Hand-over note: overhead linear gantry manipulator, visit to a hub and ring turner

The customer moves turned steel rings between five stations by hand and wants it automated. He needs a three-axis overhead gantry manipulator: along the row, up and down, and in and out. We expect to sell 30 a year.

**The parts.** Up to 190 mm across and 80 mm tall, with a bore of 40 mm or more. Rims and top faces are finished, so only the bore and the underside may be touched. Payload 20 kg.

**The stations.** They spread over 3.0 m and lie 400 to 900 mm in front of the beam's centre line. They hold the parts' undersides 1200 to 1600 mm above the floor. We may shift the frame along the row to suit.

**Speed.** 0.9 m/s along, 0.45 m/s up and down, 0.7 m/s in and out, two shifts a day. With 20 kg on, the carrying point may sag 2 mm at most.

**Room.**
- 5 m between the end fences, moving parts included.
- An air duct hangs at 2.8 m.
- No posts in front of the beam: trucks pass there.
- Parked empty, nothing may stand more than 400 mm in front of the beam's centre line. Behind it 1250 mm is free.
- The floor lies over a cellar: 750 kg at most, without the cabinet. It takes M16 resin anchors.

**Supply.** 230 V, 1.9 kW of rated motor power in all. The control cabinet stands apart.

**Safety.** The load must stay up when the power fails, even if one holding device has failed too. The customer builds the fence.

**Surroundings.** Machine shop, 10 to 40 °C, dust and dry chips.

**Cost.** Works cost of 15,000 euros without the cabinet. Above that he keeps doing it by hand.

# The design

**What the brief means in loads**

The payload is 200 N, up to about 1 m in front of the beam. I plan for 3 m/s² on every axis. Estimated masses: arm with tool 34 kg, saddles 11, column 50, carriage 25. With the part, 54 kg moves in and out, 65 kg up and down, and 140 kg along.

**1. One beam behind the stations, and an arm that slides out whole**

A bridge on two beams would carry the part between its supports, but needs posts where the trucks pass. So there is one beam, and the arm overhangs. A fixed arm with a tool riding along it would always stand about 900 mm out; the parking limit is 400. The arm therefore slides through its saddle. Parked, its foremost point is a tool screw, 348 mm out, and its tail is 1095 mm behind.

**2. Carrying a ring by its bore and underside**

An upright pin, 35 mm across and tapered to 16, enters the bore from below. The ring rests on the 40 mm bar that holds the pin. The pin stands 158 mm above the bar, so a ring has to pass over that height beside the slanted links. A dowel sets the bar in one of two places, 45 mm apart. The inner one suits parts to 125 mm, the outer one parts to 210 mm.

**3. A flat aluminium beam on long head plates**

- The beam is a hollow extrusion, 250 x 44 mm. Its area of 7,950 mm² over 3.88 m weighs 83 kg. In steel it would be 242 kg and would bring the machine to about 820 kg, over the floor's limit.
- A flat beam needs short spans. With 1,400 N in the middle and I = 1.69 million mm⁴, PL³/48EI gives 3.4 mm over the 2,390 mm between the posts. Gusseted head plates reach 795 mm inward from each post's centre and leave 1,010 mm free, which gives 0.25 mm.
- Length: 3,400 stroke + 278 carriage + 2 x 101 for buffers and run-out + 2 x 60 for end blocks = 4,000 mm.
- Our router cannot take 3.88 m, so the beam has lengths of 2,860 and 1,020 mm that butt over the right head plate. Rails and rack bridge the joint. The short length's seats are finished to the long one's height within 0.03 mm.

**4. Three drives from 1.9 kW**

| Axis | Drive | Needs at 3 m/s² | Has, rated |
|---|---|---|---|
| Travel | 750 W, 10:1 reducer, 30-tooth pinion, 200 mm a turn | 140 x 3 = 420 N | 2.4 x 10 x 0.92 / 0.0318 = 690 N |
| Lift | 750 W, belt 1:1, screw 25 x 10 | 65 x (9.81 + 3) = 830 N | 2.4 x 0.86 x 2π / 0.010 = 1,300 N |
| Reach | 400 W, screw 20 x 20 | 54 x 3 = 160 N | 1.27 x 0.9 x 2π / 0.020 = 359 N |

Friction and the inertia of screws and rotors come on top. While a move ramps up, the motors can give up to three times their rated torque. Full speeds are 1.0, 0.5 and 0.8 m/s, at 3000, 3000 and 2400 rpm.

A ball screw for travel loses. With a 36 mm core over 3.3 m it whirls at about 630 rpm (15.4/2πL² x √(E/ρ) x d/4), and at 0.9 m/s a 40 mm lead needs 1,350 rpm. A rack has no such limit. Its teeth face forward, and a felt pinion oils them.

**5. Keeping the load up**

On the lift screw, 65 kg gives 65 x 9.81 x 0.010 / 2π = 1.0 N m. On a pinion like the travel axis's it would be 638 N x 31.8 mm = 20 N m, so the screw wins. One spring-applied 4 N m brake sits on the motor and a second on the screw's foot. Either holds alone, and the second still holds if the belt breaks.

**6. A folded drive under the duct**

Motor and brake in line above the screw would raise the light by about 235 mm (66 mount + 75 brake + 135 motor - 41 belt box), to 2,767 mm. The light's 110 mm tie screw could not then be drawn out under the duct. Folded down behind the column by a belt, they leave the top at 2,532 mm.

**7. A column that must not twist**

When the carriage starts, the part pulls with 60 N at 1,042 mm from the column: 62 N m. The column's profile is an open channel, so a steel bracket with an 80 x 80 x 4 tube backs it. The tube has J = 1.76 million mm⁴ and is 758 mm long; under the part's pull alone it twists 0.34 mrad, or 0.35 mm at the pin. It ends below the motor so that motor and brake can come out. At the top of the stroke the lift stands 139 mm above the tube's end, and there the column twists more.

**8. One section for column and arm**

Both use the same 6063 extrusion, 170 mm wide, and the same end-plate outline. One die and one pattern of end holes serve both, which the cost aim needs at 30 a year. The lift has size 20 rails and the reach size 15. Saddle lips take the side load of the reach blocks: 208 N m over 138 mm is about 750 N a block from the payload.

**9. Guards that grow with the heat**

Polycarbonate grows more than aluminium. Flanged steel sleeves take the screws' force, in holes with room round them. The beam cover is held in the middle and slides in slots toward its ends.

**Making**

- Posts and column bracket: S235, welded and stress relieved, then faced and drilled.
- Beam, module bodies and their covers: extruded, then machined as far as each needs.
- Plates, saddles, housings and nose block: milled 6061.
- Hoods, trays and duct: laser-cut and bent sheet, so no press tools.
- Drive cover and column shroud: polycarbonate, bent hot.
- Bearing caps and tool pin: turned C45.
- Bought: guides, rack set, screws, bearings, motors, reducer, brakes, belt, coupling, chains, switches, light.

**Cables**

They start at a connector behind the beam. The travel chain leads to the carriage, the lift chain up to the duct, the reach chain onto the arm. Motor cables run in one length.

**Assembly**

1. Anchor and level the floor plates; bolt on posts and both beam lengths.
2. Fit the front rail and the rack against their shoulders. Set the rear rail parallel.
3. Fit blocks, end blocks, wings, beam cover and deck.
4. Fit the travel drive and set its mesh with the jack screw.
5. Build column and arm on the bench. Tighten each ball nut where its screw puts it.
6. Stand the column on the deck, then add cross plate, arm, tool, chains, cables and guards.

**Service.** Guide blocks and nuts have grease nipples. The belt is tensioned in slots under the column's cap.

**Check against the brief**

| Target | Verdict |
|---|---|
| 3.0 m row | met, 3.4 m; the pin runs 171 to 216 mm left of the carriage's middle, so shift the frame |
| 400 to 900 mm out | met, 335 to 1,010 mm with the largest part |
| Undersides at 1200 to 1600 mm | met for picking up, about 1,140 to 1,680 mm; a loaded station above about 1,510 mm cannot be passed over, only in front or behind |
| 190 x 80 mm parts, bore 40 | met for an 80 mm tall part with a 40 mm bore, with the bar in its outer place; not shown for lower parts, which lean more; missed for wide bores, which lean too far on this pin |
| 20 kg and the speeds | met by calculation |
| 2 mm sag | to be tested; estimate 1.3 mm |
| 5 m between fences | met, 4.31 m swept; the bar's tail passes the left beam end |
| 2.8 m duct | met, 2,532 mm |
| No front posts | met, 210 mm posts under the 250 mm beam; their floor plates end 215 mm out, within the 400 |
| 400 mm parked, 1250 mm behind | met, 348 and 1,095 mm; with the bar in its outer place and the arm let back only 410 mm, 373 mm in front |
| 750 kg | 660 kg estimated; to be weighed |
| M16 anchors | met, four a post |
| 230 V, 1.9 kW | met, 750 + 750 + 400 W |
| Load stays up | met with either brake failed, 4 N m a brake against 1.0; missed if the ball nut fails |
| 10 to 40 °C | beam cover met, 1.7 mm of growth in 3 mm; the rest to be tested |
| Two shifts, chips | not shown; the life of guides, screws and belt has to be worked out, and wear by chips is to be tested |
| 15,000 euros | not costed, so open until bought parts and shop hours are added up before release; served by the shared section, bent-sheet covers and a beam machined on our own router |

Four things must change before release, and the model that follows has none of these changes yet:
- The ring rests on one side of the pin only. An 80 mm tall part with a 40 mm bore can lean about 3.6°, one with a 60 mm bore about 16°; a 40 mm tall part with a 40 mm bore about 7°. The tool must get thicker pins for wide bores, and a broad rest on the pin's far side; the pins' weight and the rest's room at the stations and beside the drive cover have to be worked out.
- Both brakes act through one ball nut. If it lost its balls, arm and part would fall, so the lift saddle must also carry a catch nut on the same screw; its length may cost some stroke, which has to be worked out.
- Large parts must stay 25 mm short of the arm's rearmost place, or they touch the drive cover. With the bar in its outer place, the controller must let the arm back only 410 mm, not 435.
- The rack lies outside the beam cover, where chips can stick to its oiled teeth. The drive wing must get a brush on each side of the pinions, for which room has to be found.

Trade-offs I accept:
- The arm keeps its open section, and the whole sways at an estimated 7 to 8 Hz.
- The two beam lengths are a matched pair.

design.py (build123d, millimetres) builds the pieces and their assembly, and ends with product, the parts list, where each made piece names the folder of its shop programs. Part 1 of 4:

FILE: design.py
"""Three-axis gantry manipulator on two posts.

Travel (X): rack and pinion along the beam. Lift (Z): ball screw in the column. Reach (Y): ball screw in the arm, which slides out whole.
Column and arm are modules of one section. In a module's own frame x runs from its tail to its head, y across it, z from its back to its cover.
"""

import math
from collections import namedtuple
from functools import cache
from types import SimpleNamespace as Sizes

from build123d import *


# ---------------------------------------------------------------- Sizes

# Metric coarse threads: pitch, tap drill, clearance hole, counterbore
PITCH = {3: 0.5, 4: 0.7, 5: 0.8, 6: 1, 8: 1.25, 10: 1.5, 12: 1.75, 16: 2}
TAP_DRILL = {3: 2.5, 4: 3.3, 5: 4.2, 6: 5, 8: 6.8, 10: 8.5, 12: 10.2, 16: 14}
CLEARANCE = {3: 3.4, 4: 4.5, 5: 5.5, 6: 6.6, 8: 9, 10: 11, 12: 13.5, 16: 17.5}
COUNTERBORE = {3: 6, 4: 8, 5: 10, 6: 11, 8: 15, 10: 18, 12: 20, 16: 26}
COUNTERSINK = {16: 33.6}  # ISO 10642
LEAD_IN, PILOT_PLAY, DOWEL, DOWEL_LENGTH, SMALL_DOWEL, SMALL_DOWEL_LENGTH = 0.5, 0.04, 6, 20, 4, 12
DOWEL_PLAY = 0.03  # each pair of dowels is pressed into one piece and slides into the other, which is reamed this much over
DOWEL_POSITION, BEAM_POSITION, BODY_POSITION = 0.04, 0.3, 0.2  # zones for dowel holes, and for the threads under the rails
LIP_PLACE, SEAT_PLACE = 0.02, 0.04  # plus or minus, for the saddles' lips and for the flanks of the modules' rail seats

# What is too large for the tumbler has its cut edges broken by hand before it is coated, sheet with a brush, plate with a flap disc
CUT_EDGE_BREAK = 0.3

# Switches. A limit switch trips LIMIT past the stroke, when the flag's edge reaches its eye
SWITCH, SWITCH_EYE, SWITCH_SCREWS_X, LIMIT, HOME = (30, 18, 10), 8, (-10, -2), 3, 70
TRAVEL_FLAG, FLAG_LENGTH, FLAG_T, FLAG_GAP, FLAG_SCREW = 90, 56, 2, 2, 10
FLAG_SPACER = (4.3, 10, SWITCH[2] + FLAG_GAP)

# Grease nipples, DIN 71412 A M8. Each feeds one guide block or ball nut through a drilling and a port
NIPPLE, NIPPLE_STUD, NIPPLE_HEIGHT, LONG_NIPPLE, COUPLER_ROOM, GREASE_PORT = 8, 7, 10.5, 35, 18, 3

# The polycarbonate guards are held by flanged steel sleeves, which take the screws' force, in holes with room for the heat
SLEEVE, SLEEVE_FLANGE_T, SLEEVE_HOLE = (4.3, 6, 12), 1, 7  # bore, barrel, flange

# Posts; in a post's frame +x points to the middle of the beam
POST_X, POST, POST_WALL, POST_CORNER = 1300, 210, 8, 16
FLOOR_LENGTH, FLOOR_WIDTH, FLOOR_T, FLOOR_CORNER = 580, 430, 25, 15
ANCHOR_X, ANCHOR_Y, LEVELLER_Y = 255, 180, 130
FOOT, FOOT_T, FOOT_BOLT, VENT = 380, 25, 145, 60
HEAD_IN, HEAD_OUT, HEAD_WIDTH, HEAD_T = 795, 370, 260, 22
HEAD_BOLTS_X = (-330, -170, 170, 330, 430, 590, 750)
GUSSET_T, GUSSET_LAND, GUSSET_CLIP, FOOT_GUSSET_OFFSET = 12, 10, 10, 65
FOOT_GUSSET, LONG_GUSSET, SHORT_GUSSET, SMALL_GUSSET = (75, 130), (685, 120), (260, 120), (24, 75)  # run, rise

# Profile rail guides, to the sizes of HIWIN HGW25CC, HGH20CA and HGH15CA. port: where a block is greased from above;
# bore: of the rail's holes, which are ordered to a position of 0.6 on the travel rails and 0.3 on the others
GUIDE_25 = Sizes(width=23, rail=22, screw=6, sunk=9, bolt=25, length=3820, height=36, gap=5.5, block=(84, 70), holes=(45, 57), thread=8, deep=14,
                 port=36, bore=7)
GUIDE_20 = Sizes(width=20, rail=17.5, screw=5, sunk=8.5, bolt=20, length=930, height=30, gap=4.6, block=(77.5, 44), holes=(36, 32), thread=5, deep=7,
                 port=None, bore=6)
GUIDE_15 = Sizes(width=15, rail=15, screw=4, sunk=5.3, bolt=20, length=1000, height=28, gap=4.3, block=(61.4, 34), holes=(26, 26), thread=4, deep=6,
                 port=26, bore=4.5)
RAIL_PITCH, RAIL_END = 60, 15

# Beam; its frame lies in the middle of its underside
BEAM_Z, BEAM_OVERALL, BEAM_WIDTH, BEAM_HEIGHT = 1020, 4000, 250, 44
BEAM_SKIN, BEAM_FLOOR, BEAM_SIDE, BEAM_WEB_Y, BEAM_WEB = 14, 12, 10, 85, 24
BEAM_RAIL_Y, SHOULDER, SHOULDER_WIDTH = 62, 3, 5
END_LENGTH, END_PLATE, END_HEIGHT, END_FOOT, END_CUT, END_BOLT_Z = 60, 12, 108, 78, 22, 30
BEAM_LENGTH = BEAM_OVERALL - 2 * END_LENGTH
BEAM_BUFFER_D, BEAM_BUFFER_LENGTH, BEAM_BUFFER_Z = 32, 50, 83  # two at each end, over the rails
COVER_HALF, COVER_T, PILLAR, PILLAR_PITCH, PILLARS, COVER_END_SCREW = 100, 4, 60, 430, 9, 24
COVER_SLEEVE, COVER_SLEEVE_LENGTH = (5.3, 7, 15), COVER_T + 0.2  # bore, barrel, flange
COVER_HOLE, COVER_SLOT = 8.5, (13, 7.5)
STRIP_LONG, STRIP_HEIGHT, STRIP_T, STRIP_PITCH, STRIP_FIRST, STRIP_Z = 1430, 34, 2, 215, 70, 2
STRIP_SHORT = BEAM_LENGTH - 2 * STRIP_LONG
# Two lengths that fit the router's table butt over the right post's head, behind the strips' seam
BEAM_JOINT_X = BEAM_LENGTH / 2 - STRIP_SHORT
BEAM_STEP = 0.03  # the lengths are a pair: the short one's seats are finished to the long one's height at the joint, within this
TRAY_LENGTH, TRAY_WIDTH, TRAY_HEIGHT, TRAY_T, TRAY_Z, TRAY_SCREW_Z, TRAY_PITCH = 1200, 127, 40, 2, 1.5, 22, 300
CONNECTOR_X, CONNECTOR_Y, CONNECTOR, CONNECTOR_SCREWS = -1350, 201, (100, 94, 84), (40, 35)
GLAND_FLATS, GLAND_HEIGHT, PLUG_D, PLUG_LENGTH, PLUG_PITCH = 19, 25, 15, 50, 28  # M16 glands and M12 plugs
BEAM_SWITCH_Y, BEAM_EARTH, TERMINAL_LENGTH, TERMINAL_T, EARTH_D = 111, (-1500, 106), 20, 1, 5

# Helical rack and pinion, module 2, 19 deg 31' 42"
MODULE, TOOTH_PITCH, PRESSURE_ANGLE, BACKLASH = 2, 20 / 3, 20, 0.08
HELIX = math.acos(math.pi * MODULE / TOOTH_PITCH)
RACK, RACK_LENGTH, SHORT_RACK, RACK_SCREW_PITCH, RACK_SCREW_Y = 24, 1000, 840, 125, 14
PINION_TEETH, PINION_FACE, PINION_HUB, FELT_TEETH, FELT_FACE, FELT_X = 30, 22, 36, 18, 20, 70
PINION_RECESS, END_WASHER = (32, 7.5), (9, 30, 4)  # the shaft ends half a millimetre short of the washer
PITCH_LINE_Y = -BEAM_WIDTH / 2 + MODULE
PINION_R, FELT_R = (teeth * TOOTH_PITCH / math.tau for teeth in (PINION_TEETH, FELT_TEETH))
PINION_Y, FELT_Y = PITCH_LINE_Y - PINION_R, PITCH_LINE_Y - FELT_R

# Servo motors, reducer and brake, to the usual 80 and 60 frames
SERVO_750 = Sizes(frame=80, pilot=70, circle=90, screw=6, flange=10, shaft=19, out=35, length=135, rotor=44)
SERVO_400 = Sizes(frame=60, pilot=50, circle=70, screw=5, flange=8, shaft=14, out=30, length=105, rotor=30)
REDUCER = Sizes(frame=90, pilot=80, circle=100, shaft=22, out=55, gears=85, neck=72, length=147, ratio=10)
BRAKE = Sizes(body=72, shaft=17, out=49, length=75)
SCREW_BRAKE = Sizes(body=72, length=34, circle=62, screw=4, hub=26, lead=46)
SPIGOT, PLUG_OUT, PLUG_X = 3, 14, 12
SPEEDS = {"travel": 1000, "lift": 500, "reach": 800}  # mm/s
KEY = {14: (5, 2), 17: (5, 2), 19: (6, 2.5), 22: (6, 2.5)}  # DIN 6885: width, height over the shaft
KEY_LENGTH = 20

# Carriage; its frame lies on the guide blocks, over the middle of the beam
CARRIAGE_X, TRAVEL_STROKE = 115, 3400
TRAVEL_LIMIT = (TRAVEL_STROKE + TRAVEL_FLAG) / 2 + LIMIT - SWITCH_EYE
BEAM_SWITCHES_X = (-TRAVEL_LIMIT, 2 * HOME - TRAVEL_LIMIT, TRAVEL_LIMIT)  # limit, home, limit
CARRIAGE_Z = BEAM_Z + BEAM_HEIGHT + GUIDE_25.height
CARRIAGE_HALF, CARRIAGE_BLOCK_X = 130, 85
WING_T, WING_IN, WING_OUT, RISER_HEIGHT, RISER_X, RISER_Y = 16, 22, 140, 18, 92, 108
RISER_BOLT, RISER_DOWEL = (106, 124), (121, 116)
WING_HALF, STRIKER_WIDTH, STRIKER_DROP, WING_SHOULDER = 139, 44, 12, (220, 8, 5)
TONGUE_HALF, TONGUE_Y, MESH_SHIFT = 93, -238, 8
DECK_T, DECK_BACK, DECK_NOTCH, DECK_EARTH = 20, 145, (80, -102), ((-121, 40), (-107, 64))
DECK_Z = WING_T + RISER_HEIGHT
ADJUSTER, ADJUSTER_T, ADJUSTER_SCREW = (124, 96), 12, (53, 35)
JACK, JACK_Y, JACK_SCREW_X = (60, 18, 16), -227, 20
OILER_AT, OILER_D, OILER_HEIGHT = (60, -80), 40, 85
GUARD_T, GUARD_BEND, GUARD_FRONT, GUARD_TOP, GUARD_KNEE, GUARD_BOTTOM, GUARD_RAKE = 2, 10, -258, 339, 15, -43, 30
GUARD_SCREWS_Y, GUARD_SKIRT = (-175, -222), -BEAM_WIDTH / 2 - 5
GUARD_POST_AT, GUARD_POST = (84, -96), GUARD_TOP - DECK_Z - DECK_T  # two posts on the deck steady the cover's lid
CARRIER_T, CARRIER_LEFT, CARRIER_SCREWS_X = 5, -340, (-120, -75, 0, 75)
JUNCTION_X, JUNCTION_Z, JUNCTION, JUNCTION_SCREW = -273, 129, (64, 58, 58), 20
CHAIN_HOOD_X, CHAIN_HOOD_BACK, CHAIN_HOOD_Z = (-15, 123), 253, (70, 234)
CHAIN_HOOD_SCREWS = [(x, z) for x in (5, 65) for z in (152, 170)]
CLIPS_X, CLIP_Z, CLIP_WINDOW = (-300, -175), 74, (38, 40)
# Cable clamps on pillars, where cables go into the drive cover and the column; cables: diameter and x
MOTOR_CLAMP = Sizes(name="Motor", pillar="Short pillar", screw=5, high=PILLAR, at=(28, -76), y=-76, cables=((8, 12), (7, -12)))
COLUMN_CLAMP = Sizes(name="Column", pillar="Long pillar", screw=6, high=110, at=(88, 129), y=126, cables=((5, 28), (8, 40), (5, 52), (7, 64)))
CABLE_CLAMP_HALF, CABLE_CLAMP_T = 8, 14

# Modules
BODY_LENGTH, BODY_WIDTH, BODY_WALL, WALL_TOP, MODULE_HEIGHT = 1005, 170, 6, 58, 100
BODY_FLOOR, CHANNEL_HALF, PLATFORM, RAIL_SEAT, BODY_RAIL_Y, SCREW_Z = 12, 34, 36, 34, 54, 38
BODY_HALF, SEAT_PLAY = BODY_WIDTH / 2, 0.2
BODY_SCREWS, BODY_DOWEL = ((72, 24), (38, 8)), (75, 10)
TAIL_T, PLATE_SIDE, PLATE_TOP_HALF, STOP_Z = 20, 60, 38, 71
LID_HALF, LID_FLAT, LID_KNEE, LID_SKIRT, LID_T, LID_SCREW_Y = 62, 42, 93, 82, 3, 25
LID_GAP = 1  # the lift's cover stands clear of deck and cap
SADDLE_TOP, SADDLE_CHANNEL_HALF, SADDLE_CHANNEL_Z, SADDLE_BOLT_Y = 108, 68, 80, 76.5
SADDLE_LIP, NIPPLE_Z, NUT_PORT_X, NUT_PORT_Z, NUT_FLOAT = 4, 71, 14, 46, 0.5
HOUSING_LENGTH, HOUSING_HALF, HOUSING_BOTTOM, HOUSING_SCREWS_X, HOUSING_SCREW_Y = 56, 31, 14, (-18, 3), 24.5
HOUSING_DOWEL_X, NOTCH_HALF, BUFFER_D, BUFFER_LENGTH = -7.5, 23, 20, 30
REACH_BUFFER_D = 30  # the arm has no brake, and so has thicker buffers
CAP_T, CAP_SPIGOT, CAP_GAP, SHOULDER_T, FLOATER_X = 6, 2, 0.5, 4, 2
SWITCH_Z, SPLITTER, SPLITTER_Z, FLAG_SCREW_Z, MODULE_FLAG_T = 49, (40, 24, 14), 31, 92, 3
# Ball screws 25 x 10 and 20 x 20 with DIN 69051 nuts, on 7204 / 6204 and 7002 / 6002 bearings.
# start: where the body begins, the lift's above its screw brake; feed: the blocks take grease at their outer (1) or inner (-1) ends
LIFT = Sizes(name="Lift", guide=GUIDE_20, screw=25, lead=10, nut=40, flange=62, flats=48, circle=51, nut_length=85, flange_t=12,
             journal=20, bearing=47, wide=14, ring=28.6, relief=40, groove=19, clip=1.2, locknut=(32, 11), end=17, end_length=24, cap=72,
             cap_circle=60, cap_screw=5, start=70, feed=1, lip=9,
             saddle=140, notch=0, block_x=43, bolt_x=43, at=454, stroke=(-265, 435), side=1, splitter_x=260)
REACH = Sizes(name="Reach", guide=GUIDE_15, screw=20, lead=20, nut=36, flange=58, flats=44, circle=47, nut_length=55, flange_t=10,
              journal=15, bearing=32, wide=9, ring=20.4, relief=26, groove=14.3, clip=1, locknut=(25, 8), end=12, end_length=22, cap=56,
              cap_circle=44, cap_screw=4, start=0, feed=-1, lip=6,
              saddle=208, notch=13, block_x=69, bolt_x=96, at=587, stroke=(-435, 265), side=-1, splitter_x=690)
for module in (LIFT, REACH):
    module.head = SHOULDER_T + 2 * module.wide + CAP_SPIGOT
    module.seat = RAIL_SEAT + module.guide.height
    module.locknut_x = BODY_LENGTH + module.head - CAP_SPIGOT
    module.end_x = module.locknut_x + module.locknut[1] + 4
    module.floater_x = module.start - FLOATER_X - module.wide
    module.foot_x = module.floater_x - 3
    module.rail_x = (module.start + BODY_LENGTH) / 2
    low, high = (module.at + stroke for stroke in module.stroke)
    beyond = FLAG_LENGTH / 2 + LIMIT - SWITCH_EYE
    module.switches_x = (low - beyond, high + beyond - HOME, high + beyond)  # limit, home, limit
LIFT.keys_x, REACH.keys_x = (LIFT.end_x + LIFT.end_length / 2, LIFT.foot_x - LIFT.end_length / 2), ()  # for the pulley and the screw brake
HUB_CLIP = Sizes(journal=LIFT.end, groove=16.2, clip=1, stub=3, x=LIFT.foot_x - LIFT.end_length)  # DIN 471, under the screw brake's hub
REACH_PORT_X = REACH.block_x + REACH.feed * REACH.guide.port

# Column
COLUMN_Y, COLUMN_BACK, COLUMN_CORNER = 32, 100, 14
COLUMN_Z = CARRIAGE_Z + DECK_Z + DECK_T + TAIL_T
BRACKET_T, BRACKET_WIDTH, BRACKET_SOLE, UPRIGHT_T, UPRIGHT_TOP, RIB_T, RIB_TOP = 12, 160, 94, 8, 930, 8, 380
SPINE, SPINE_WALL, SPINE_CORNER, SPINE_TOP = 80, 4, 8, 750  # it ends low enough for motor and brake to come out
BRACKET_BOLTS_X, BRACKET_BOLT_Y, BRACKET_DOWEL_X = (35, 76), 63, (35, 76)
BRACKET_SCREWS_X, UPRIGHT_DOWELS_X, UPRIGHT_SLOT = range(110, UPRIGHT_TOP, 160), (190, 830), 2
PULLEY_TEETH, PULLEY_D, PULLEY_FLANGE, BELT_WIDTH, BELT_T, BELT_CENTRES = 30, 46.6, 54, 15, 2, 90  # HTD 5M, belt 330
SHELF_T, BELT_SLOT, CHEEK_T, CHEEK_HEIGHT, CHEEK_BACK, CHEEK_SCREWS_Z, TOP_T, TOP_CUT = 12, 3, 12, 41, -60, (48, -45), 10, 24
LIFT_MOTOR_Z, LAMP_LEAD_AT = SCREW_Z - BELT_CENTRES, (68, -28)
TOP_X = BODY_LENGTH + LIFT.head + CHEEK_HEIGHT
SHROUD_LAP, SHROUD_SCREW_Z, SHROUD_SCREWS_X, SHROUD_HOLES = 18, 8, (210, 345, 545, 875), ((740, 74), (100, 20))
RISER_DUCT_X, RISER_DUCT_SCREWS_X, RISER_DUCT_SCREW_Z, RISER_CLAMP_X = (330, 920), (360, 620, 890), 30, 400
LAMP_TIE_SUNK = 10
LAMP_Z, LAMP_FOOT, LAMP_FOOT_T, LAMP_CIRCLE, LAMP_PLUG_Y, LAMP_POLE, LAMP_POLE_HEIGHT, LAMP_D, LAMP_TIERS = 26, 100, 10, 80, 38, 35, 158, 66, (34, 32, 44)

# Cross plate, duct and arm
CROSS_T, CROSS_TOP, CROSS_HALF, DUCT_SCREWS_Y = 20, 91, 112, (-70, -25, 25, 65)
ARM_X = CARRIAGE_X - 2 * SADDLE_TOP - CROSS_T
ARM_RISE, CROSS_BOTTOM = 39, -94  # the arm sits above the lift saddle's middle, which leaves room to stop at the top
ARM_Y, ARM_Z = COLUMN_Y - REACH.at, COLUMN_Z + LIFT.at + ARM_RISE
DUCT_T, DUCT_LEFT, DUCT_RIGHT, DUCT_FRONT, DUCT_BACK, DUCT_CUT, DUCT_HEIGHT = 2, -180, 7, -79, 190, 85, 28
DUCT_STANDOFFS, DUCT_EARTH_Y = ((-110, -60), (-25, -60), (-25, 100), (-95, 70)), (82, -10)
MOUNT_LENGTH, MOUNT_HALF, MOUNT_WALL, MOUNT_SCREW, COUPLING = 66, 49, 12, (41, 14), (32, 44)
HOOD_T, HOOD_BEND, HOOD_FACE, HOOD_CUT, NOSE_HOOD, MOTOR_HOOD = 1.5, 1, 104.5, 24.5, 205, 210
HOOD_LAP, HOOD_LAP_SCREW, HOOD_PLATE_SCREW_Z = (100, 50), (80, 20), 45
NOSE_LENGTH, NOSE_HEIGHT, NOSE_TOP, NOSE_WALL, NOSE_BACK, NOSE_BOLTS = 182, 76, 60, 18, 10, [(y, z) for y in (-45, 45) for z in (26, 62)]
NOSE_DOWEL = (45, 44)
NOSE_BACK_SCREWS, MOTOR_BACK_SCREWS = ((-60, -45), (-60, 15), (-140, -50)), [(x, y) for x in (40, 68) for y in (-38, 38)]
ARM_TRAY_X, ARM_TRAY_WIDTH, ARM_TRAY_HEIGHT, ARM_TRAY_SCREWS_X, ARM_TRAY_HOLE_X = (10, 995), 63, 36, (130, 300, 520, 800), 620
MOUNT_EARTH_X, EARTH_WINDOW = 40, 44
GROMMET = (14, 18, 24)  # bore, groove, rim

# Tool; its face on the nose has four M6 on a 60 square and two 6 dowels, one off centre, so that the tool fits one way only
TOOL_X, TOOL_Z, TOOL_SQUARE, TOOL_PAD, TOOL_DOWELS = -160, 37, 60, 3, ((0, -30), (10, 30))
TOOL_PLATE_X, TOOL_PLATE_Y, TOOL_PLATE_T = (-162, 60), (-60, 10), 15
LUG_AT, LUG_WIDTH, LUG_DROP, LUG_SCREW_X, LUG_DOWEL_X, LINK_GAP = (-96, -30), 56, 32, 16, 23, 36
LINK_LENGTH, LINK_T, LINK_TOP, LINK_END, LINK_LEAN, SPACER_D, SPACER_PIN = 260, 10, 30, 22, 19, 40, 8
LINK_DOWEL, PIN_DOWEL, TOOL_DOWEL_IN = 14, 9, 12  # dowels hold the links' lean and keep the pin upright
CLAMP_T, CLAMP_DROP, CLAMP_RING, CLAMP_EAR, CLAMP_SLIT = 30, 61, 56, 44, 2
BAR_D, BAR_BACK, BAR_FRONT, BAR_SPIGOT, BAR_PLAY = 40, 233, 164, 26, 0.1
# A dowel in the clamp sets the bar. As drawn, parts to 125 across clear the links; one step further out, parts to 210
BAR_STEP, BAR_DOWEL_IN = 45, 8
PIN_D, PIN_BELOW, PIN_ABOVE, PIN_TAPER, PIN_TIP, PIN_SEAT = 35, 61, 178, 80, 16, 9

# The cables in the travel chain, and those that go on to the arm: diameter, and place across the chain
TRUNK = {"travel encoder": (7, -33.5), "travel power": (8, -25), "earth": (5, -17.5), "lift power": (8, -10), "brake": (5, -2.5),
         "lift encoder": (7, 4.5), "reach power": (8, 13), "reach encoder": (7, 21.5), "signals": (10, 31)}
BRANCH = {"arm earth": (4, -15.5), "arm switches": (7, -8.5), "reach power": (8, 1), "reach encoder": (7, 11)}

# Cable chains. A chain's frame lies at its first pin: x along the fixed run to the bend, z to the moving run. end: the x of its last pin
LARGE_CHAIN = Sizes(name="Large", pitch=63, height=44, width=92, plate=4, bar=6, radius=100, links=33, screw=4, bend=38, cables=TRUNK)
SMALL_CHAIN = Sizes(name="Small", pitch=40, height=24, width=50, plate=3, bar=3, radius=65, links=15, screw=3, bend=37, cables=BRANCH)
CHAIN_PAD, CHAIN_BACKLASH = 0.5, 0.4
TRAVEL_CHAIN_AT, TRAVEL_CHAIN_END = (-290, 201, 1046), 118
LIFT_CHAIN_AT, LIFT_CHAIN_END = (82, 160, 1906), -84
REACH_CHAIN_AT, REACH_CHAIN_END = (-153, -170, 1642.5), -85
CARRIER_TOP = TRAVEL_CHAIN_AT[2] + 2 * LARGE_CHAIN.radius + LARGE_CHAIN.height / 2 + CHAIN_PAD - CARRIAGE_Z

# ---------------------------------------------------------------- Features

UP, DOWN, RIGHT, LEFT, BACK, FRONT = (0, 0, 1), (0, 0, -1), (1, 0, 0), (-1, 0, 0), (0, 1, 0), (0, -1, 0)
CUT = Mode.SUBTRACT
ON_FLOOR = (Align.CENTER, Align.CENTER, Align.MIN)
Holes = namedtuple("Holes", "kind size d way depth points sunk core")  # core: how deep the drill goes, if beyond depth


def both(half, about=0):
    return about - half, about + half


def grid(xs, ys, zs):
    """Every point with one of these coordinates; a single number stands for itself."""
    xs, ys, zs = ([v] if isinstance(v, (int, float)) else list(v) for v in (xs, ys, zs))
    return [(x, y, z) for x in xs for y in ys for z in zs]


def row(first, pitch, count):
    return [first + k * pitch for k in range(count)]


def square(circle, about=0):
    """The coordinates of four holes at 45 degrees on a bolt circle."""
    return both(circle / 2 * math.sqrt(0.5), about)


def mirrored(half):
    """A whole outline from its right half."""
    return [*half, *((-x, y) for x, y in reversed(half))]


def tapped(size, way, depth, points, through=False, core=None):
    return Holes("tap", size, size, way, depth, points, 0, 0 if through else core or depth + 3 * PITCH[size])


def passage(size, way, depth, points, sunk=0):
    return Holes("drill", size, CLEARANCE[size], way, depth, points, sunk, 0)


def countersunk(size, way, depth, points):
    return Holes("sink", size, CLEARANCE[size], way, depth, points, 0, 0)


def plain(d, way, depth, points):
    return Holes("drill", 0, d, way, depth, points, 0, 0)


def drilled(d, way, depth, points):
    """Blind; it ends in the drill's point."""
    return Holes("drill", 0, d, way, depth, points, 0, depth)


def greased(way, reach, points):
    """Threads for nipples, drilled on over the ports that lie this far in."""
    return tapped(NIPPLE, way, NIPPLE_STUD + 3, points, core=reach + GREASE_PORT / 2)


def sleeved(way, points):
    return Holes("drill", 4, SLEEVE_HOLE, way, GUARD_T, points, 0, 0)


def reamed(d, way, depth, points, through=False, beyond=1.5):
    return Holes("ream", 0, d, way, depth, points, 0, 0 if through else depth + beyond)


def slip(dowel, *place, **more):
    """Takes the free end of a dowel."""
    return reamed(dowel + DOWEL_PLAY, *place, **more)


def bored(d, way, depth, points):
    return Holes("bore", 0, d, way, depth, points, 0, 0)


def core_drill(holes):
    return TAP_DRILL[holes.size] if holes.kind == "tap" else round(holes.d - 0.2, 1) if holes.kind == "ream" else holes.d


def cut_edges(sheet, t):
    """Where the faces of a sheet meet its rim and its holes."""
    normals = {}
    for face in sheet.faces():
        for edge in face.edges():
            normals.setdefault(edge, []).append(face.normal_at(edge @ 0.5))
    return [edge for edge, ways in normals.items() if ways[0].dot(ways[-1]) < 0.5 and abs(edge.length - t) > 0.01]


def pierced(builder, dressed=0, **holes):
    """Cuts the holes. The piece keeps them by name, for its screws, and keeps its shape without them, for its programs.
    dressed: the thickness of a sheet or plate whose cut edges are broken by hand."""
    blank = builder.part
    for h in holes.values():
        r, core = h.d / 2, core_drill(h) / 2
        mouth = [(r + LEAD_IN, 0), (r, LEAD_IN)] if h.kind in ("ream", "bore") else [(r, 0)]
        if h.sunk:
            mouth = [(COUNTERBORE[h.size] / 2, 0), (COUNTERBORE[h.size] / 2, h.sunk), (r, h.sunk)]
        elif h.kind == "sink":
            mouth = [(COUNTERSINK[h.size] / 2, 0), (r, COUNTERSINK[h.size] / 2 - r)]
        bottom = [(core, h.depth), (core, h.core), (0, h.core + 0.6 * core)] if h.core else [(0, h.depth)]
        profile = Face(Wire.make_polygon([(x, 0, z) for x, z in dict.fromkeys([(0, 0), *mouth, (r, h.depth), *bottom])]))
        with Locations(*[Plane(point, z_dir=h.way) for point in h.points]):
            add(Solid.revolve(profile, 360, Axis.Z), mode=CUT)
    if dressed:
        chamfer(cut_edges(builder.part, dressed), CUT_EDGE_BREAK)
    piece = builder.part
    piece.holes, piece.blank = holes, lambda: blank
    return piece


def block(xs, ys, zs, mode=Mode.ADD):
    with Locations((min(xs), min(ys), min(zs))):
        Box(*(abs(b - a) for a, b in (xs, ys, zs)), align=Align.MIN, mode=mode)


def rod(d, start, way, length, mode=Mode.ADD):
    with Locations(Plane(start, z_dir=way)):
        Cylinder(d / 2, length, align=ON_FLOOR, mode=mode)


def outline(plane, corners):
    """A sketch through corners (x, y), or (x, y, radius) where they are round."""
    area = sum(a[0] * b[1] - b[0] * a[1] for a, b in zip(corners, [*corners[1:], corners[0]]))
    with BuildSketch(plane) as sketch:
        Polygon(*[c[:2] for c in corners[::1 if area > 0 else -1]], align=None)
        for x, y, *radius in corners:
            if radius:
                fillet(sketch.vertices().sort_by_distance((x, y, 0))[0], radius[0])
    return sketch.sketch


def turned(*profile, mode=Mode.ADD):
    """Revolves a profile of (radius, z) about z."""
    revolve(outline(Plane.XZ, profile), Axis.Z, mode=mode)


def bent(plane, points, t, radius):
    """The section of a bent sheet: the points follow one face, and the sheet lies to their left."""
    points = [Vector(p) for p in points]
    ways = [(b - a).normalized() for a, b in zip(points, points[1:])]
    near, far = [], []
    for point, a, b in zip(points, [ways[0], *ways], [*ways, ways[-1]]):
        other = point + Vector(-a.Y - b.Y, a.X + b.X) * (t / (1 + a.dot(b)))
        turn = a.cross(b).Z
        radii = ([], []) if abs(turn) < 1e-9 else ([radius + t], [radius]) if turn > 0 else ([radius], [radius + t])
        near.append((point.X, point.Y, *radii[0]))
        far.append((other.X, other.Y, *radii[1]))
    return outline(plane, near + far[::-1])


def across(x):
    """A plane for sections in y and z."""
    return Plane.YZ.offset(x)


def along(y):
    """A plane for profiles in x and z; extrusions run toward -y."""
    return Plane.XZ.offset(-y)


def level(z):
    return Plane.XY.offset(z)


def key(shaft, zs):
    width, height = KEY[shaft]
    block((0, shaft / 2 + height), both(width / 2), zs)


def keyed_bore(shaft, zs):
    width, height = KEY[shaft]
    rod(shaft + 0.02, (0, 0, min(zs)), UP, max(zs) - min(zs), CUT)
    block((0, shaft / 2 + height + 0.3), both(width / 2 + 0.01), zs, CUT)


def rail_holes(guide):
    """Along a rail, from its middle."""
    gaps = (guide.length - 2 * RAIL_END) // RAIL_PITCH
    return row(-gaps * RAIL_PITCH / 2, RAIL_PITCH, gaps + 1)


def block_holes(guide, xs, ys, z):
    return [p for x in xs for y in ys for p in grid(both(guide.holes[0] / 2, x), both(guide.holes[1] / 2, y), z)]


def chain_screws(chain, about):
    """Across a chain's end link."""
    return both(chain.width / 2 - chain.plate, about)


# ---------------------------------------------------------------- Posts

def foot_bolts(z):
    return [p for p in grid((-FOOT_BOLT, 0, FOOT_BOLT), (-FOOT_BOLT, 0, FOOT_BOLT), z) if p[0] or p[1]]


@cache
def make_floor_plate():
    with BuildPart() as plate:
        with BuildSketch() as sketch:
            Rectangle(FLOOR_LENGTH, FLOOR_WIDTH)
            chamfer(sketch.vertices(), FLOOR_CORNER)
        extrude(amount=FLOOR_T)
        return pierced(plate, dressed=FLOOR_T, foot=tapped(16, DOWN, FLOOR_T, foot_bolts(FLOOR_T), through=True),
                       anchors=passage(16, DOWN, FLOOR_T, grid(both(ANCHOR_X), both(ANCHOR_Y), FLOOR_T)),  # for the site's M16 resin anchors
                       levellers=tapped(16, DOWN, FLOOR_T, grid(both(ANCHOR_X), both(LEVELLER_Y), FLOOR_T), through=True))


@cache
def make_foot_plate():
    with BuildPart() as plate:
        with BuildSketch():
            Rectangle(FOOT, FOOT)
            Circle(VENT / 2, mode=CUT)
        extrude(amount=FOOT_T)
        return pierced(plate, dressed=FOOT_T, bolts=countersunk(16, DOWN, FOOT_T, foot_bolts(FOOT_T)))


@cache
def make_post():
    with BuildPart() as post:
        with BuildSketch():
            RectangleRounded(POST, POST, POST_CORNER)
            RectangleRounded(POST - 2 * POST_WALL, POST - 2 * POST_WALL, POST_CORNER - POST_WALL, mode=CUT)
        extrude(amount=BEAM_Z - HEAD_T - FOOT_T - FLOOR_T)
    return post.part


@cache
def make_head_plate():
    """Its top is faced after welding."""
    with BuildPart() as plate:
        block((-HEAD_OUT, HEAD_IN), both(HEAD_WIDTH / 2), (0, HEAD_T))
        return pierced(plate, bolts=passage(12, UP, HEAD_T, grid(HEAD_BOLTS_X, both(BEAM_WEB_Y), 0)))


def gusset(run, rise, dressed=0):
    """Its inner corner is clipped to clear the weld."""
    with BuildPart() as plate:
        extrude(outline(Plane.XY, [(GUSSET_CLIP, 0), (run, 0), (run, GUSSET_LAND), (GUSSET_LAND, rise), (0, rise), (0, GUSSET_CLIP)]), GUSSET_T)
        return pierced(plate, dressed)


@cache
def make_foot_gusset():
    return gusset(*FOOT_GUSSET)


@cache
def make_long_gusset():
    return gusset(*LONG_GUSSET, dressed=GUSSET_T)


@cache
def make_short_gusset():
    return gusset(*SHORT_GUSSET)


@cache
def make_small_gusset():
    return gusset(*SMALL_GUSSET)


# ---------------------------------------------------------------- Beam

STRIPS_X = row(-BEAM_LENGTH / 2, STRIP_LONG, 3)
TRAYS_X = row(-TRAY_LENGTH, TRAY_LENGTH, 3)
RACK_LENGTHS = (RACK_LENGTH, RACK_LENGTH, RACK_LENGTH, SHORT_RACK)
RACKS_X = row(-sum(RACK_LENGTHS) / 2, RACK_LENGTH, len(RACK_LENGTHS))
PILLARS_X = row(-PILLAR_PITCH * (PILLARS - 1) / 2, PILLAR_PITCH, PILLARS)
TRAY_SCREWS_X = row(-1.5 * TRAY_PITCH, TRAY_PITCH, 4)
COVER_Z = BEAM_HEIGHT + PILLAR
COVER_SCREWS = grid(PILLARS_X, 0, COVER_T) + grid(both(BEAM_LENGTH / 2 + COVER_END_SCREW), both(BEAM_RAIL_Y), COVER_T)
COVER_SLOTS = [point for point in COVER_SCREWS if abs(point[0]) > PILLAR_PITCH]


def strip_screws(length):
    return list(range(STRIP_FIRST, length, STRIP_PITCH))


def rack_screws(length):
    return row(RACK_SCREW_PITCH / 2, RACK_SCREW_PITCH, round(length / RACK_SCREW_PITCH))


def beam_switches():
    """Each switch's place on the beam; its lead points to the middle."""
    return [Pos(x, BEAM_SWITCH_Y, BEAM_HEIGHT) * Rot(0, 0, 180 * (x < 0)) for x in BEAM_SWITCHES_X]


def switch_screws(places):
    return [tuple((place * Pos(x, 0, 0)).position) for place in places for x in SWITCH_SCREWS_X]


SHOULDERS_Y = (RACK - BEAM_WIDTH / 2, GUIDE_25.width / 2 - BEAM_RAIL_Y)  # the faces that the rack and the front rail are pushed against


def beam_section(x=0, stock=0):
    """Four chambers and two shoulders. The rear rail has none: it is set parallel to the front one.
    stock: what the extrusion has for milling, on top, underneath and on the shoulders."""
    half, ceiling = BEAM_WIDTH / 2, BEAM_HEIGHT - BEAM_SKIN
    with BuildSketch(across(x)) as section:
        with Locations((0, BEAM_HEIGHT / 2)):
            Rectangle(BEAM_WIDTH, BEAM_HEIGHT + 2 * stock)
        with Locations(*[(y + SHOULDER_WIDTH / 2, BEAM_HEIGHT + SHOULDER / 2) for y in SHOULDERS_Y]):
            Rectangle(SHOULDER_WIDTH + 2 * stock, SHOULDER)
        for inner, outer in ((BEAM_SIDE / 2, BEAM_WEB_Y - BEAM_WEB / 2), (BEAM_WEB_Y + BEAM_WEB / 2, half - BEAM_SIDE)):
            with Locations(*[(y, (BEAM_FLOOR + ceiling) / 2) for y in both((inner + outer) / 2)]):
                RectangleRounded(outer - inner, ceiling - BEAM_FLOOR, 2, mode=CUT)
    return section.sketch


def beam_holes():
    half, top = BEAM_WIDTH / 2, BEAM_HEIGHT
    strips = [start + x for start, length in zip(STRIPS_X, (STRIP_LONG, STRIP_LONG, STRIP_SHORT)) for x in strip_screws(length)]
    racks = [start + x for start, length in zip(RACKS_X, RACK_LENGTHS) for x in rack_screws(length)]
    return dict(rails=tapped(6, DOWN, BEAM_SKIN, grid(rail_holes(GUIDE_25), both(BEAM_RAIL_Y), top), through=True),
                rack=tapped(6, DOWN, BEAM_SKIN, grid(racks, PITCH_LINE_Y + RACK_SCREW_Y, top), through=True),
                earth=tapped(6, DOWN, BEAM_SKIN, grid(*BEAM_EARTH, top), through=True),
                pillars=tapped(5, DOWN, 12, grid(PILLARS_X, 0, top)),
                switches=tapped(3, DOWN, 7, switch_screws(beam_switches())),
                posts=tapped(12, UP, 23, grid([side * (POST_X - x) for side in (-1, 1) for x in HEAD_BOLTS_X], both(BEAM_WEB_Y), 0)),
                strips=tapped(5, BACK, BEAM_SIDE, grid(strips, -half, STRIP_Z + STRIP_HEIGHT / 2), through=True),
                trays=tapped(6, FRONT, BEAM_SIDE, grid([a + b for a in TRAYS_X for b in TRAY_SCREWS_X], half, TRAY_SCREW_Z), through=True),
                left=tapped(8, RIGHT, 22, grid(-BEAM_LENGTH / 2, both(BEAM_WEB_Y), END_BOLT_Z)),
                right=tapped(8, LEFT, 22, grid(BEAM_LENGTH / 2, both(BEAM_WEB_Y), END_BOLT_Z)))


def beam_length(left, right):
    """Underside, seats, shoulders and ends are milled. The two lengths are lined up by their rail shoulders; rails and rack bridge the joint."""
    own = {name: holes._replace(points=[p for p in holes.points if left <= p[0] <= right]) for name, holes in beam_holes().items()}
    with BuildPart() as beam:
        extrude(beam_section(left), right - left)
        return pierced(beam, **{name: holes for name, holes in own.items() if holes.points})


@cache
def make_beam():
    return beam_length(-BEAM_LENGTH / 2, BEAM_JOINT_X)


@cache
def make_short_beam():
    return beam_length(BEAM_JOINT_X, BEAM_LENGTH / 2)


@cache
def make_end_block():
    """An end plate with cut corners, and a foot toward the beam whose two bosses carry buffer and cover."""
    half, inner, boss = BEAM_WIDTH / 2, 9, both(22, BEAM_RAIL_Y)
    foot = [(half, 0), (half, 18), (half - 10, 18, inner), (half - 10, 54, inner), (half, 54), (half, END_FOOT),
            (boss[1], END_FOOT, inner), (boss[1], COVER_Z), (boss[0], COVER_Z), (boss[0], BEAM_HEIGHT, inner)]
    with BuildPart() as end:
        extrude(outline(across(0), [*foot, *((-y, *rest) for y, *rest in reversed(foot))]), END_LENGTH - END_PLATE)
        extrude(outline(across(END_LENGTH - END_PLATE), mirrored([(half, 0), (half, END_FOOT), (half - END_CUT, END_HEIGHT)])), END_PLATE)
        return pierced(end, bolts=passage(8, LEFT, END_LENGTH, grid(END_LENGTH, both(BEAM_WEB_Y), END_BOLT_Z), sunk=8.5),
                       buffer=tapped(8, RIGHT, 20, grid(0, both(BEAM_RAIL_Y), BEAM_BUFFER_Z), core=END_LENGTH),
                       vents=plain(6.8, LEFT, END_PLATE, grid(END_LENGTH, both(25), END_HEIGHT - 12)),
                       cover=tapped(5, DOWN, 9, grid(COVER_END_SCREW, both(BEAM_RAIL_Y), COVER_Z)))


@cache
def make_beam_cover():
    """Three round holes in the middle locate it. From there it grows with the heat, in slots, under the flanges of its sleeves."""
    half = BEAM_OVERALL / 2 - END_PLATE - 3
    with BuildPart() as cover:
        extrude(outline(across(-half), mirrored([(COVER_HALF - 2, 0), (COVER_HALF + 1, -4), (COVER_HALF + 5, -4), (COVER_HALF, COVER_T)])), 2 * half)
        with BuildSketch():
            with Locations(*[(x, y) for x, y, _ in COVER_SLOTS]):
                SlotOverall(*COVER_SLOT)
        extrude(amount=COVER_T, mode=CUT)
        return pierced(cover, middle=plain(COVER_HOLE, DOWN, COVER_T, [p for p in COVER_SCREWS if p not in COVER_SLOTS]))


def side_strip(length):
    with BuildPart() as strip:
        block((0.5, length - 0.5), (0, STRIP_HEIGHT), (0, STRIP_T))
        return pierced(strip, dressed=STRIP_T, screws=passage(5, DOWN, STRIP_T, grid(strip_screws(length), STRIP_HEIGHT / 2, STRIP_T)))


@cache
def make_long_strip():
    return side_strip(STRIP_LONG)


@cache
def make_short_strip():
    return side_strip(STRIP_SHORT)


@cache
def make_chain_tray():
    """The three lengths are alike, and zinc plated, so that their screws earth them to the bare beam"""
    half, z = BEAM_WIDTH / 2, TRAY_SCREW_Z - TRAY_Z
    connector = (CONNECTOR_X + TRAY_LENGTH, CONNECTOR_Y - half)
    with BuildPart() as tray:
        extrude(bent(across(0.5 - TRAY_LENGTH / 2), [(0, TRAY_HEIGHT), (0, 0), (TRAY_WIDTH, 0), (TRAY_WIDTH, TRAY_HEIGHT)], TRAY_T, 2),
                TRAY_LENGTH - 1)
        return pierced(tray, dressed=TRAY_T, screws=passage(6, FRONT, TRAY_T, grid(TRAY_SCREWS_X, TRAY_T, z)),
                       access=plain(12, FRONT, TRAY_T, grid(TRAY_SCREWS_X, TRAY_WIDTH, z)),
                       chain=passage(4, UP, TRAY_T, grid(TRAVEL_CHAIN_AT[0] - LARGE_CHAIN.pitch / 2,
                                                         chain_screws(LARGE_CHAIN, TRAVEL_CHAIN_AT[1] - half), 0)),
                       connector=passage(5, UP, TRAY_T, grid(*map(both, CONNECTOR_SCREWS, connector), 0)),
                       socket=plain(64, UP, TRAY_T, grid(*connector, 0)))


# ---------------------------------------------------------------- Carriage

def riser_points(point, side, z):
    return grid(both(point[0]), side * point[1], z)


def adjuster_screws(y, z):
    return grid(both(ADJUSTER_SCREW[0]), both(ADJUSTER_SCREW[1], y), z)


def wing(builder, side, **more):
    """A wing reaches under the beam cover to its two guide blocks, and lies against them with a shoulder; its risers carry the deck over the cover.
    A striker at each end takes the buffer, clear of the block's end cap."""
    (length, width, drop), flank = WING_SHOULDER, BEAM_RAIL_Y + GUIDE_25.block[1] / 2
    ports_x = both(CARRIAGE_BLOCK_X + GUIDE_25.port)
    block(both(length / 2), (side * flank, side * (flank + width)), (-drop, 0))
    for x in (-1, 1):
        block((x * RISER_X, x * CARRIAGE_HALF), (side * RISER_Y, side * WING_OUT), (WING_T, DECK_Z))
        block((x * CARRIAGE_HALF, x * WING_HALF), both(STRIKER_WIDTH / 2, side * BEAM_RAIL_Y), (-STRIKER_DROP, 0))
    return pierced(builder, blocks=passage(8, DOWN, WING_T, block_holes(GUIDE_25, both(CARRIAGE_BLOCK_X), [side * BEAM_RAIL_Y], WING_T), sunk=8.5),
                   deck=tapped(10, DOWN, DECK_Z, riser_points(RISER_BOLT, side, DECK_Z), through=True),
                   nipples=greased((0, -side, 0), WING_OUT - BEAM_RAIL_Y, grid(ports_x, side * WING_OUT, WING_T / 2)),
                   ports=drilled(GREASE_PORT, UP, WING_T / 2, grid(ports_x, side * BEAM_RAIL_Y, 0)), **more)


@cache
def make_drive_wing():
    """Its dowels locate the deck."""
    half = [(WING_HALF, -WING_IN), (WING_HALF, -WING_OUT), (TONGUE_HALF, -WING_OUT, 9), (TONGUE_HALF, TONGUE_Y, 6)]
    with BuildPart() as plate:
        extrude(outline(Plane.XY, [*half, *((-x, *rest) for x, *rest in reversed(half))]), WING_T)
        with BuildSketch():  # the pinion goes down through this, and then into mesh
            with Locations((0, PINION_Y - MESH_SHIFT / 2)):
                SlotCenterToCenter(MESH_SHIFT, 74, rotation=90)
        extrude(amount=WING_T, mode=CUT)
        return wing(plate, -1, dowels=reamed(DOWEL, DOWN, DOWEL_LENGTH / 2, riser_points(RISER_DOWEL, -1, DECK_Z)),
                    adjuster=tapped(6, DOWN, WING_T, adjuster_screws(PINION_Y, WING_T), through=True),
                    jack=tapped(6, DOWN, WING_T, grid(both(JACK_SCREW_X), JACK_Y, WING_T), through=True),
                    felt=tapped(8, DOWN, WING_T, grid(FELT_X, FELT_Y, WING_T), through=True),
                    guard_right=tapped(4, LEFT, 10, grid(TONGUE_HALF, GUARD_SCREWS_Y, WING_T / 2)),
                    guard_left=tapped(4, RIGHT, 10, grid(-TONGUE_HALF, GUARD_SCREWS_Y, WING_T / 2)))


@cache
def make_idle_wing():
    """It has no dowels: it follows its rail, within the play of the deck's two screws."""
    with BuildPart() as plate:
        block(both(WING_HALF), (WING_IN, WING_OUT), (0, WING_T))
        return wing(plate, 1, flag=tapped(4, FRONT, 10, grid(both(FLAG_SCREW), WING_OUT, WING_T / 2)))


@cache
def make_travel_flag():
    """Trips the beam's three switches"""
    low = SWITCH[2] + FLAG_GAP - GUIDE_25.height
    with BuildPart() as flag:
        extrude(bent(across(-TRAVEL_FLAG / 2), [(BEAM_SWITCH_Y - WING_OUT - 9, low), (FLAG_T, low), (FLAG_T, WING_T)], FLAG_T, 2), TRAVEL_FLAG)
        return pierced(flag, screws=passage(4, FRONT, FLAG_T, grid(both(FLAG_SCREW), FLAG_T, WING_T / 2)))


@cache
def make_deck():
    notch, depth = DECK_NOTCH
    half = [(CARRIAGE_HALF, DECK_BACK), (CARRIAGE_HALF, -WING_OUT), (notch, -WING_OUT), (notch, depth, 9)]
    with BuildPart() as deck:
        extrude(outline(Plane.XY, [*half, *((-x, *rest) for x, *rest in reversed(half))]), DECK_T)
        return pierced(deck, bolts=passage(10, DOWN, DECK_T, riser_points(RISER_BOLT, -1, DECK_T) + riser_points(RISER_BOLT, 1, DECK_T), sunk=10),
                       dowels=slip(DOWEL, UP, DECK_T, riser_points(RISER_DOWEL, -1, 0), through=True),
                       column=tapped(10, DOWN, DECK_T, grid(BRACKET_BOLTS_X, both(BRACKET_BOLT_Y, COLUMN_Y), DECK_T), through=True),
                       column_dowels=reamed(DOWEL, DOWN, DOWEL_LENGTH / 2, grid(BRACKET_DOWEL_X, COLUMN_Y, DECK_T)),
                       earth=tapped(6, DOWN, 12, [(x, y, DECK_T) for x, y in DECK_EARTH]),
                       posts=tapped(6, DOWN, 12, riser_points(GUARD_POST_AT, 1, DECK_T)),
                       oiler=tapped(8, DOWN, DECK_T, grid(*OILER_AT, DECK_T), through=True),
                       motor_clamp=tapped(MOTOR_CLAMP.screw, DOWN, DECK_T, grid(*MOTOR_CLAMP.at, DECK_T), through=True),
                       column_clamp=tapped(COLUMN_CLAMP.screw, DOWN, DECK_T, grid(*COLUMN_CLAMP.at, DECK_T), through=True),
                       carrier=tapped(6, FRONT, 15, grid(CARRIER_SCREWS_X, DECK_BACK, DECK_T / 2)))


@cache
def make_reducer_plate():
    """Its slots let the jack screw set the pinion's mesh"""
    with BuildPart() as plate:
        with BuildSketch():
            RectangleRounded(*ADJUSTER, 4)
            with Locations(*adjuster_screws(0, 0)):
                SlotCenterToCenter(4, CLEARANCE[6], rotation=90, mode=CUT)
        extrude(amount=ADJUSTER_T)
        return pierced(plate, pilot=bored(REDUCER.pilot, DOWN, ADJUSTER_T, [(0, 0, ADJUSTER_T)]),
                       screws=passage(6, UP, ADJUSTER_T, grid(square(REDUCER.circle), square(REDUCER.circle), 0), sunk=6.5))


@cache
def make_jack_block():
    length, width, height = JACK
    with BuildPart() as jack:
        Box(length, width, height, align=ON_FLOOR)
        return pierced(jack, screws=passage(6, DOWN, height, grid(both(JACK_SCREW_X), 0, height)),
                       jack=tapped(8, BACK, width, [(0, -width / 2, height / 2)], through=True))


GUARD_REAR, GUARD_HALF = COLUMN_Y - BODY_HALF - GUARD_T - 1, TONGUE_HALF + GUARD_T
GUARD_CHIN = GUARD_FRONT + (GUARD_KNEE - GUARD_BOTTOM) * math.tan(math.radians(GUARD_RAKE))

@cache
def make_drive_cover():
    """A U round motor and reducer, with a raked chin in front of the pinion."""
    corner, chin, fold, step = GUARD_BEND + GUARD_T, GUARD_HALF - GUARD_BEND - 3 * GUARD_T, GUARD_KNEE + 6, DECK_Z + DECK_T + 1
    with BuildPart() as cover:
        extrude(bent(level(GUARD_BOTTOM), [(-GUARD_HALF, GUARD_REAR), (-GUARD_HALF, GUARD_FRONT), (GUARD_HALF, GUARD_FRONT),
                                           (GUARD_HALF, GUARD_REAR)], GUARD_T, GUARD_BEND), GUARD_TOP - GUARD_BOTTOM)
        extrude(outline(across(-GUARD_HALF), [(GUARD_FRONT, fold), (GUARD_FRONT + corner + 2, fold), (GUARD_FRONT + corner + 2, GUARD_KNEE - 20),
                                              (GUARD_CHIN, GUARD_BOTTOM), (GUARD_FRONT, GUARD_BOTTOM)]), 2 * GUARD_HALF, mode=CUT)
        extrude(bent(across(-chin), [(GUARD_FRONT, fold + 5), (GUARD_FRONT, GUARD_KNEE), (GUARD_CHIN, GUARD_BOTTOM)], GUARD_T, GUARD_BEND), 2 * chin)
        block(both(GUARD_HALF), (-WING_OUT - 10, GUARD_REAR), (-2, step), CUT)
        block(both(GUARD_HALF), (GUARD_SKIRT, GUARD_REAR), (GUARD_BOTTOM, 0), CUT)
        block((-GUARD_HALF, 0), (GUARD_REAR - 34, GUARD_REAR), (step, step + 60), CUT)  # the motor's cables come in here
        return pierced(cover, right=sleeved(LEFT, grid(GUARD_HALF, GUARD_SCREWS_Y, WING_T / 2)),
                       left=sleeved(RIGHT, grid(-GUARD_HALF, GUARD_SCREWS_Y, WING_T / 2)))


@cache
def make_drive_lid():
    corner = GUARD_BEND + GUARD_T
    with BuildPart() as lid:
        extrude(outline(Plane.XY, [(-GUARD_HALF, GUARD_REAR - GUARD_FRONT), (-GUARD_HALF, 0, corner), (GUARD_HALF, 0, corner),
                                   (GUARD_HALF, GUARD_REAR - GUARD_FRONT)]), GUARD_T)
        return pierced(lid, posts=sleeved(DOWN, grid(both(GUARD_POST_AT[0]), GUARD_POST_AT[1] - GUARD_FRONT, GUARD_T)))


@cache
def make_drive_floor():
    """Closes the cover under the pinions, and catches their oil"""
    with BuildPart() as floor:
        block(both(GUARD_HALF), (GUARD_CHIN, GUARD_SKIRT), (-GUARD_T, 0))
        return pierced(floor)


@cache
def make_chain_carrier():
    """Holds the travel chain's moving end and the junction box, far enough to the left for the whole stroke"""
    chain_x, chain_y = TRAVEL_CHAIN_AT[0] + TRAVEL_CHAIN_END - LARGE_CHAIN.pitch / 2 - CARRIAGE_X, TRAVEL_CHAIN_AT[1] - DECK_BACK
    top, right, web = CARRIER_TOP + CARRIER_T, chain_x + 14, CARRIER_TOP - 28
    ear, clips_x = CHAIN_HOOD_SCREWS[1][1] + 10, [x for clip in CLIPS_X for x in both(7, clip)]
    with BuildPart() as carrier:
        corners = [(CHAIN_HOOD_X[1] - 5, DECK_Z), (CHAIN_HOOD_X[1] - 5, ear, 3), (CHAIN_HOOD_X[0] + 5, ear, 3), (CHAIN_HOOD_X[0] + 5, web, 3),
                   (right, web, 3), (right, web + 10), (CARRIER_LEFT, web + 10), (CARRIER_LEFT, DECK_Z, 3)]
        extrude(outline(along(CARRIER_T), corners), CARRIER_T)
        extrude(bent(across(CARRIER_LEFT), [(chain_y + LARGE_CHAIN.width / 2 + 4, top), (0, top), (0, web + 5)], CARRIER_T, CARRIER_T),
                right - CARRIER_LEFT)
        return pierced(carrier, dressed=CARRIER_T, screws=passage(6, FRONT, CARRIER_T, grid(CARRIER_SCREWS_X, CARRIER_T, DECK_Z + DECK_T / 2)),
                       junction=passage(4, FRONT, CARRIER_T, grid(both(JUNCTION_SCREW, JUNCTION_X), CARRIER_T, JUNCTION_Z)),
                       chain=passage(4, DOWN, CARRIER_T, grid(chain_x, chain_screws(LARGE_CHAIN, chain_y), top)),
                       hood=tapped(4, BACK, CARRIER_T, [(x, 0, z) for x, z in CHAIN_HOOD_SCREWS], through=True),
                       clips=tapped(4, BACK, CARRIER_T, grid(clips_x, 0, CLIP_Z - CLIP_WINDOW[1] / 2 - 10), through=True))


@cache
def make_chain_hood():
    """Open below the chain at its right end, where the bend has to pass"""
    (left, right), (low, top), width, corner = CHAIN_HOOD_X, CHAIN_HOOD_Z, CHAIN_HOOD_BACK - DECK_BACK, HOOD_T + HOOD_BEND
    with BuildPart() as hood:
        extrude(bent(across(left), [(width, low), (width, top), (-HOOD_T, top), (-HOOD_T, CHAIN_HOOD_SCREWS[0][1] - 7)], HOOD_T, HOOD_BEND),
                right - left - corner)
        extrude(bent(along(width - corner - 1.5), [(right, CARRIER_TOP + 6), (right, top), (right - 10, top)], HOOD_T, HOOD_BEND),
                width + HOOD_T - 2 * corner - 3)
        return pierced(hood, screws=passage(4, BACK, HOOD_T, [(x, -HOOD_T, z) for x, z in CHAIN_HOOD_SCREWS]))


# ---------------------------------------------------------------- Modules

PLATE_OUTLINE = mirrored([(BODY_HALF, 0), (BODY_HALF, PLATE_SIDE), (PLATE_TOP_HALF, MODULE_HEIGHT - LID_T)])


def end_screws(x):
    return [(x, side * y, z) for y, z in BODY_SCREWS for side in (-1, 1)]


def end_dowels(x):
    return grid(x, both(BODY_DOWEL[0]), BODY_DOWEL[1])


def on_side(m, x, z, turn=0):
    """A place on the side of a module that carries its switches."""
    return Plane((x, m.side * BODY_HALF, z), x_dir=RIGHT, z_dir=(0, m.side, 0)).location * Rot(0, 0, turn)


def module_switches(m):
    """Their leads point to the splitter."""
    return [on_side(m, x, SWITCH_Z, 180 * (x < m.splitter_x)) for x in m.switches_x]


def side_threads(size, depth, xs, z):
    return dict(back_side=tapped(size, FRONT, depth, grid(xs, BODY_HALF, z)),
                front_side=tapped(size, BACK, depth, grid(xs, -BODY_HALF, z)))


def body_section(x=0):
    """The extrusion that column and arm share: a channel for the screw between two hollow platforms for the rails."""
    with BuildSketch(across(x)) as section:
        Polygon(*mirrored([(BODY_HALF, 0), (BODY_HALF, WALL_TOP), (BODY_HALF - BODY_WALL, WALL_TOP), (BODY_HALF - BODY_WALL, PLATFORM),
                           (CHANNEL_HALF, PLATFORM), (CHANNEL_HALF, BODY_FLOOR)]), align=None)
        with Locations(*[(y, 15) for y in both(BODY_RAIL_Y + 1)]):
            RectangleRounded(18, 14, 2, mode=CUT)
    return section.sketch


def body(m, **more):
    """Its ends are milled square to the rail seats."""
    inward = (0, -m.side, 0)
    with BuildPart() as base:
        extrude(body_section(m.start), BODY_LENGTH - m.start)
        for y in both(BODY_RAIL_Y):  # milled rail seats
            block((m.start, BODY_LENGTH), both((m.guide.width + SEAT_PLAY) / 2, y), (RAIL_SEAT, PLATFORM), CUT)
        return pierced(base, rails=tapped(m.guide.screw, DOWN, 12,
                                          grid([m.rail_x + x for x in rail_holes(m.guide)], both(BODY_RAIL_Y), RAIL_SEAT), through=True),
                       tail=tapped(6, RIGHT, 20, end_screws(m.start)), head=tapped(6, LEFT, 20, end_screws(BODY_LENGTH)),
                       tail_dowels=reamed(DOWEL, RIGHT, DOWEL_LENGTH / 2, end_dowels(m.start), beyond=0),
                       head_dowels=reamed(DOWEL, LEFT, DOWEL_LENGTH / 2, end_dowels(BODY_LENGTH), beyond=0),
                       switches=tapped(3, inward, BODY_WALL, switch_screws(module_switches(m)), through=True),
                       splitter=tapped(4, inward, 11, grid(both(12, m.splitter_x), m.side * BODY_HALF, SPLITTER_Z)), **more)


def arm_tray_screws(z):
    return grid(ARM_TRAY_SCREWS_X, REACH_CHAIN_AT[2] - ARM_Z + 12, z)


@cache
def make_lift_body():
    return body(LIFT, bracket=tapped(8, UP, 15, grid(BRACKET_SCREWS_X, both(BODY_SCREWS[0][0]), 0)),
                bracket_dowels=reamed(DOWEL, UP, DOWEL_LENGTH - UPRIGHT_T, grid(UPRIGHT_DOWELS_X, BODY_SCREWS[0][0], 0), beyond=0),
                riser=tapped(5, FRONT, 12, grid(RISER_DUCT_SCREWS_X, BODY_HALF, RISER_DUCT_SCREW_Z)),
                **side_threads(4, 10, SHROUD_SCREWS_X, SHROUD_SCREW_Z))


@cache
def make_reach_body():
    x, z = HOOD_LAP_SCREW
    return body(REACH, tray=tapped(5, UP, BODY_FLOOR, arm_tray_screws(0), through=True), **side_threads(4, 10, (x, BODY_LENGTH - x), z))


def lid(m, end, gap=0):
    half = [(LID_HALF, LID_SKIRT), (LID_HALF, LID_KNEE), (LID_FLAT, MODULE_HEIGHT)]
    with BuildPart() as cover:
        extrude(bent(across(gap - TAIL_T), mirrored(half), LID_T, 3), TAIL_T + end - 2 * gap)
        plates_x = m.start - TAIL_T / 2, BODY_LENGTH + m.head / 2
        return pierced(cover, screws=passage(4, DOWN, LID_T, grid(plates_x, both(LID_SCREW_Y), MODULE_HEIGHT)))


@cache
def make_lift_cover():
    return lid(LIFT, TOP_X, LID_GAP)


@cache
def make_reach_cover():
    return lid(REACH, BODY_LENGTH + REACH.head)


def end_plate(builder, t, out, **more):
    """The holes that both ends share. The plate meets the body at x = 0, and out is +1 or -1."""
    return pierced(builder, screws=passage(6, (-out, 0, 0), t, end_screws(out * t), sunk=t - 13.5),
                   dowels=slip(DOWEL, (out, 0, 0), DOWEL_LENGTH / 2 + 1, end_dowels(0)),
                   buffer=tapped(6, (out, 0, 0), 13, [(0, 0, STOP_Z)]),
                   cover=tapped(4, DOWN, 10, grid(out * t / 2, both(LID_SCREW_Y), MODULE_HEIGHT - LID_T)), **more)


def tail_plate(m, **more):
    """The floating bearing slides in its bore, a millimetre short of the lip."""
    with BuildPart() as plate:
        extrude(outline(across(-TAIL_T), PLATE_OUTLINE), TAIL_T)
        rod(m.relief, (0, 0, SCREW_Z), LEFT, TAIL_T, CUT)
        return end_plate(plate, TAIL_T, -1, bearing=bored(m.bearing, LEFT, FLOATER_X + m.wide + 1, [(0, 0, SCREW_Z)]), **more)
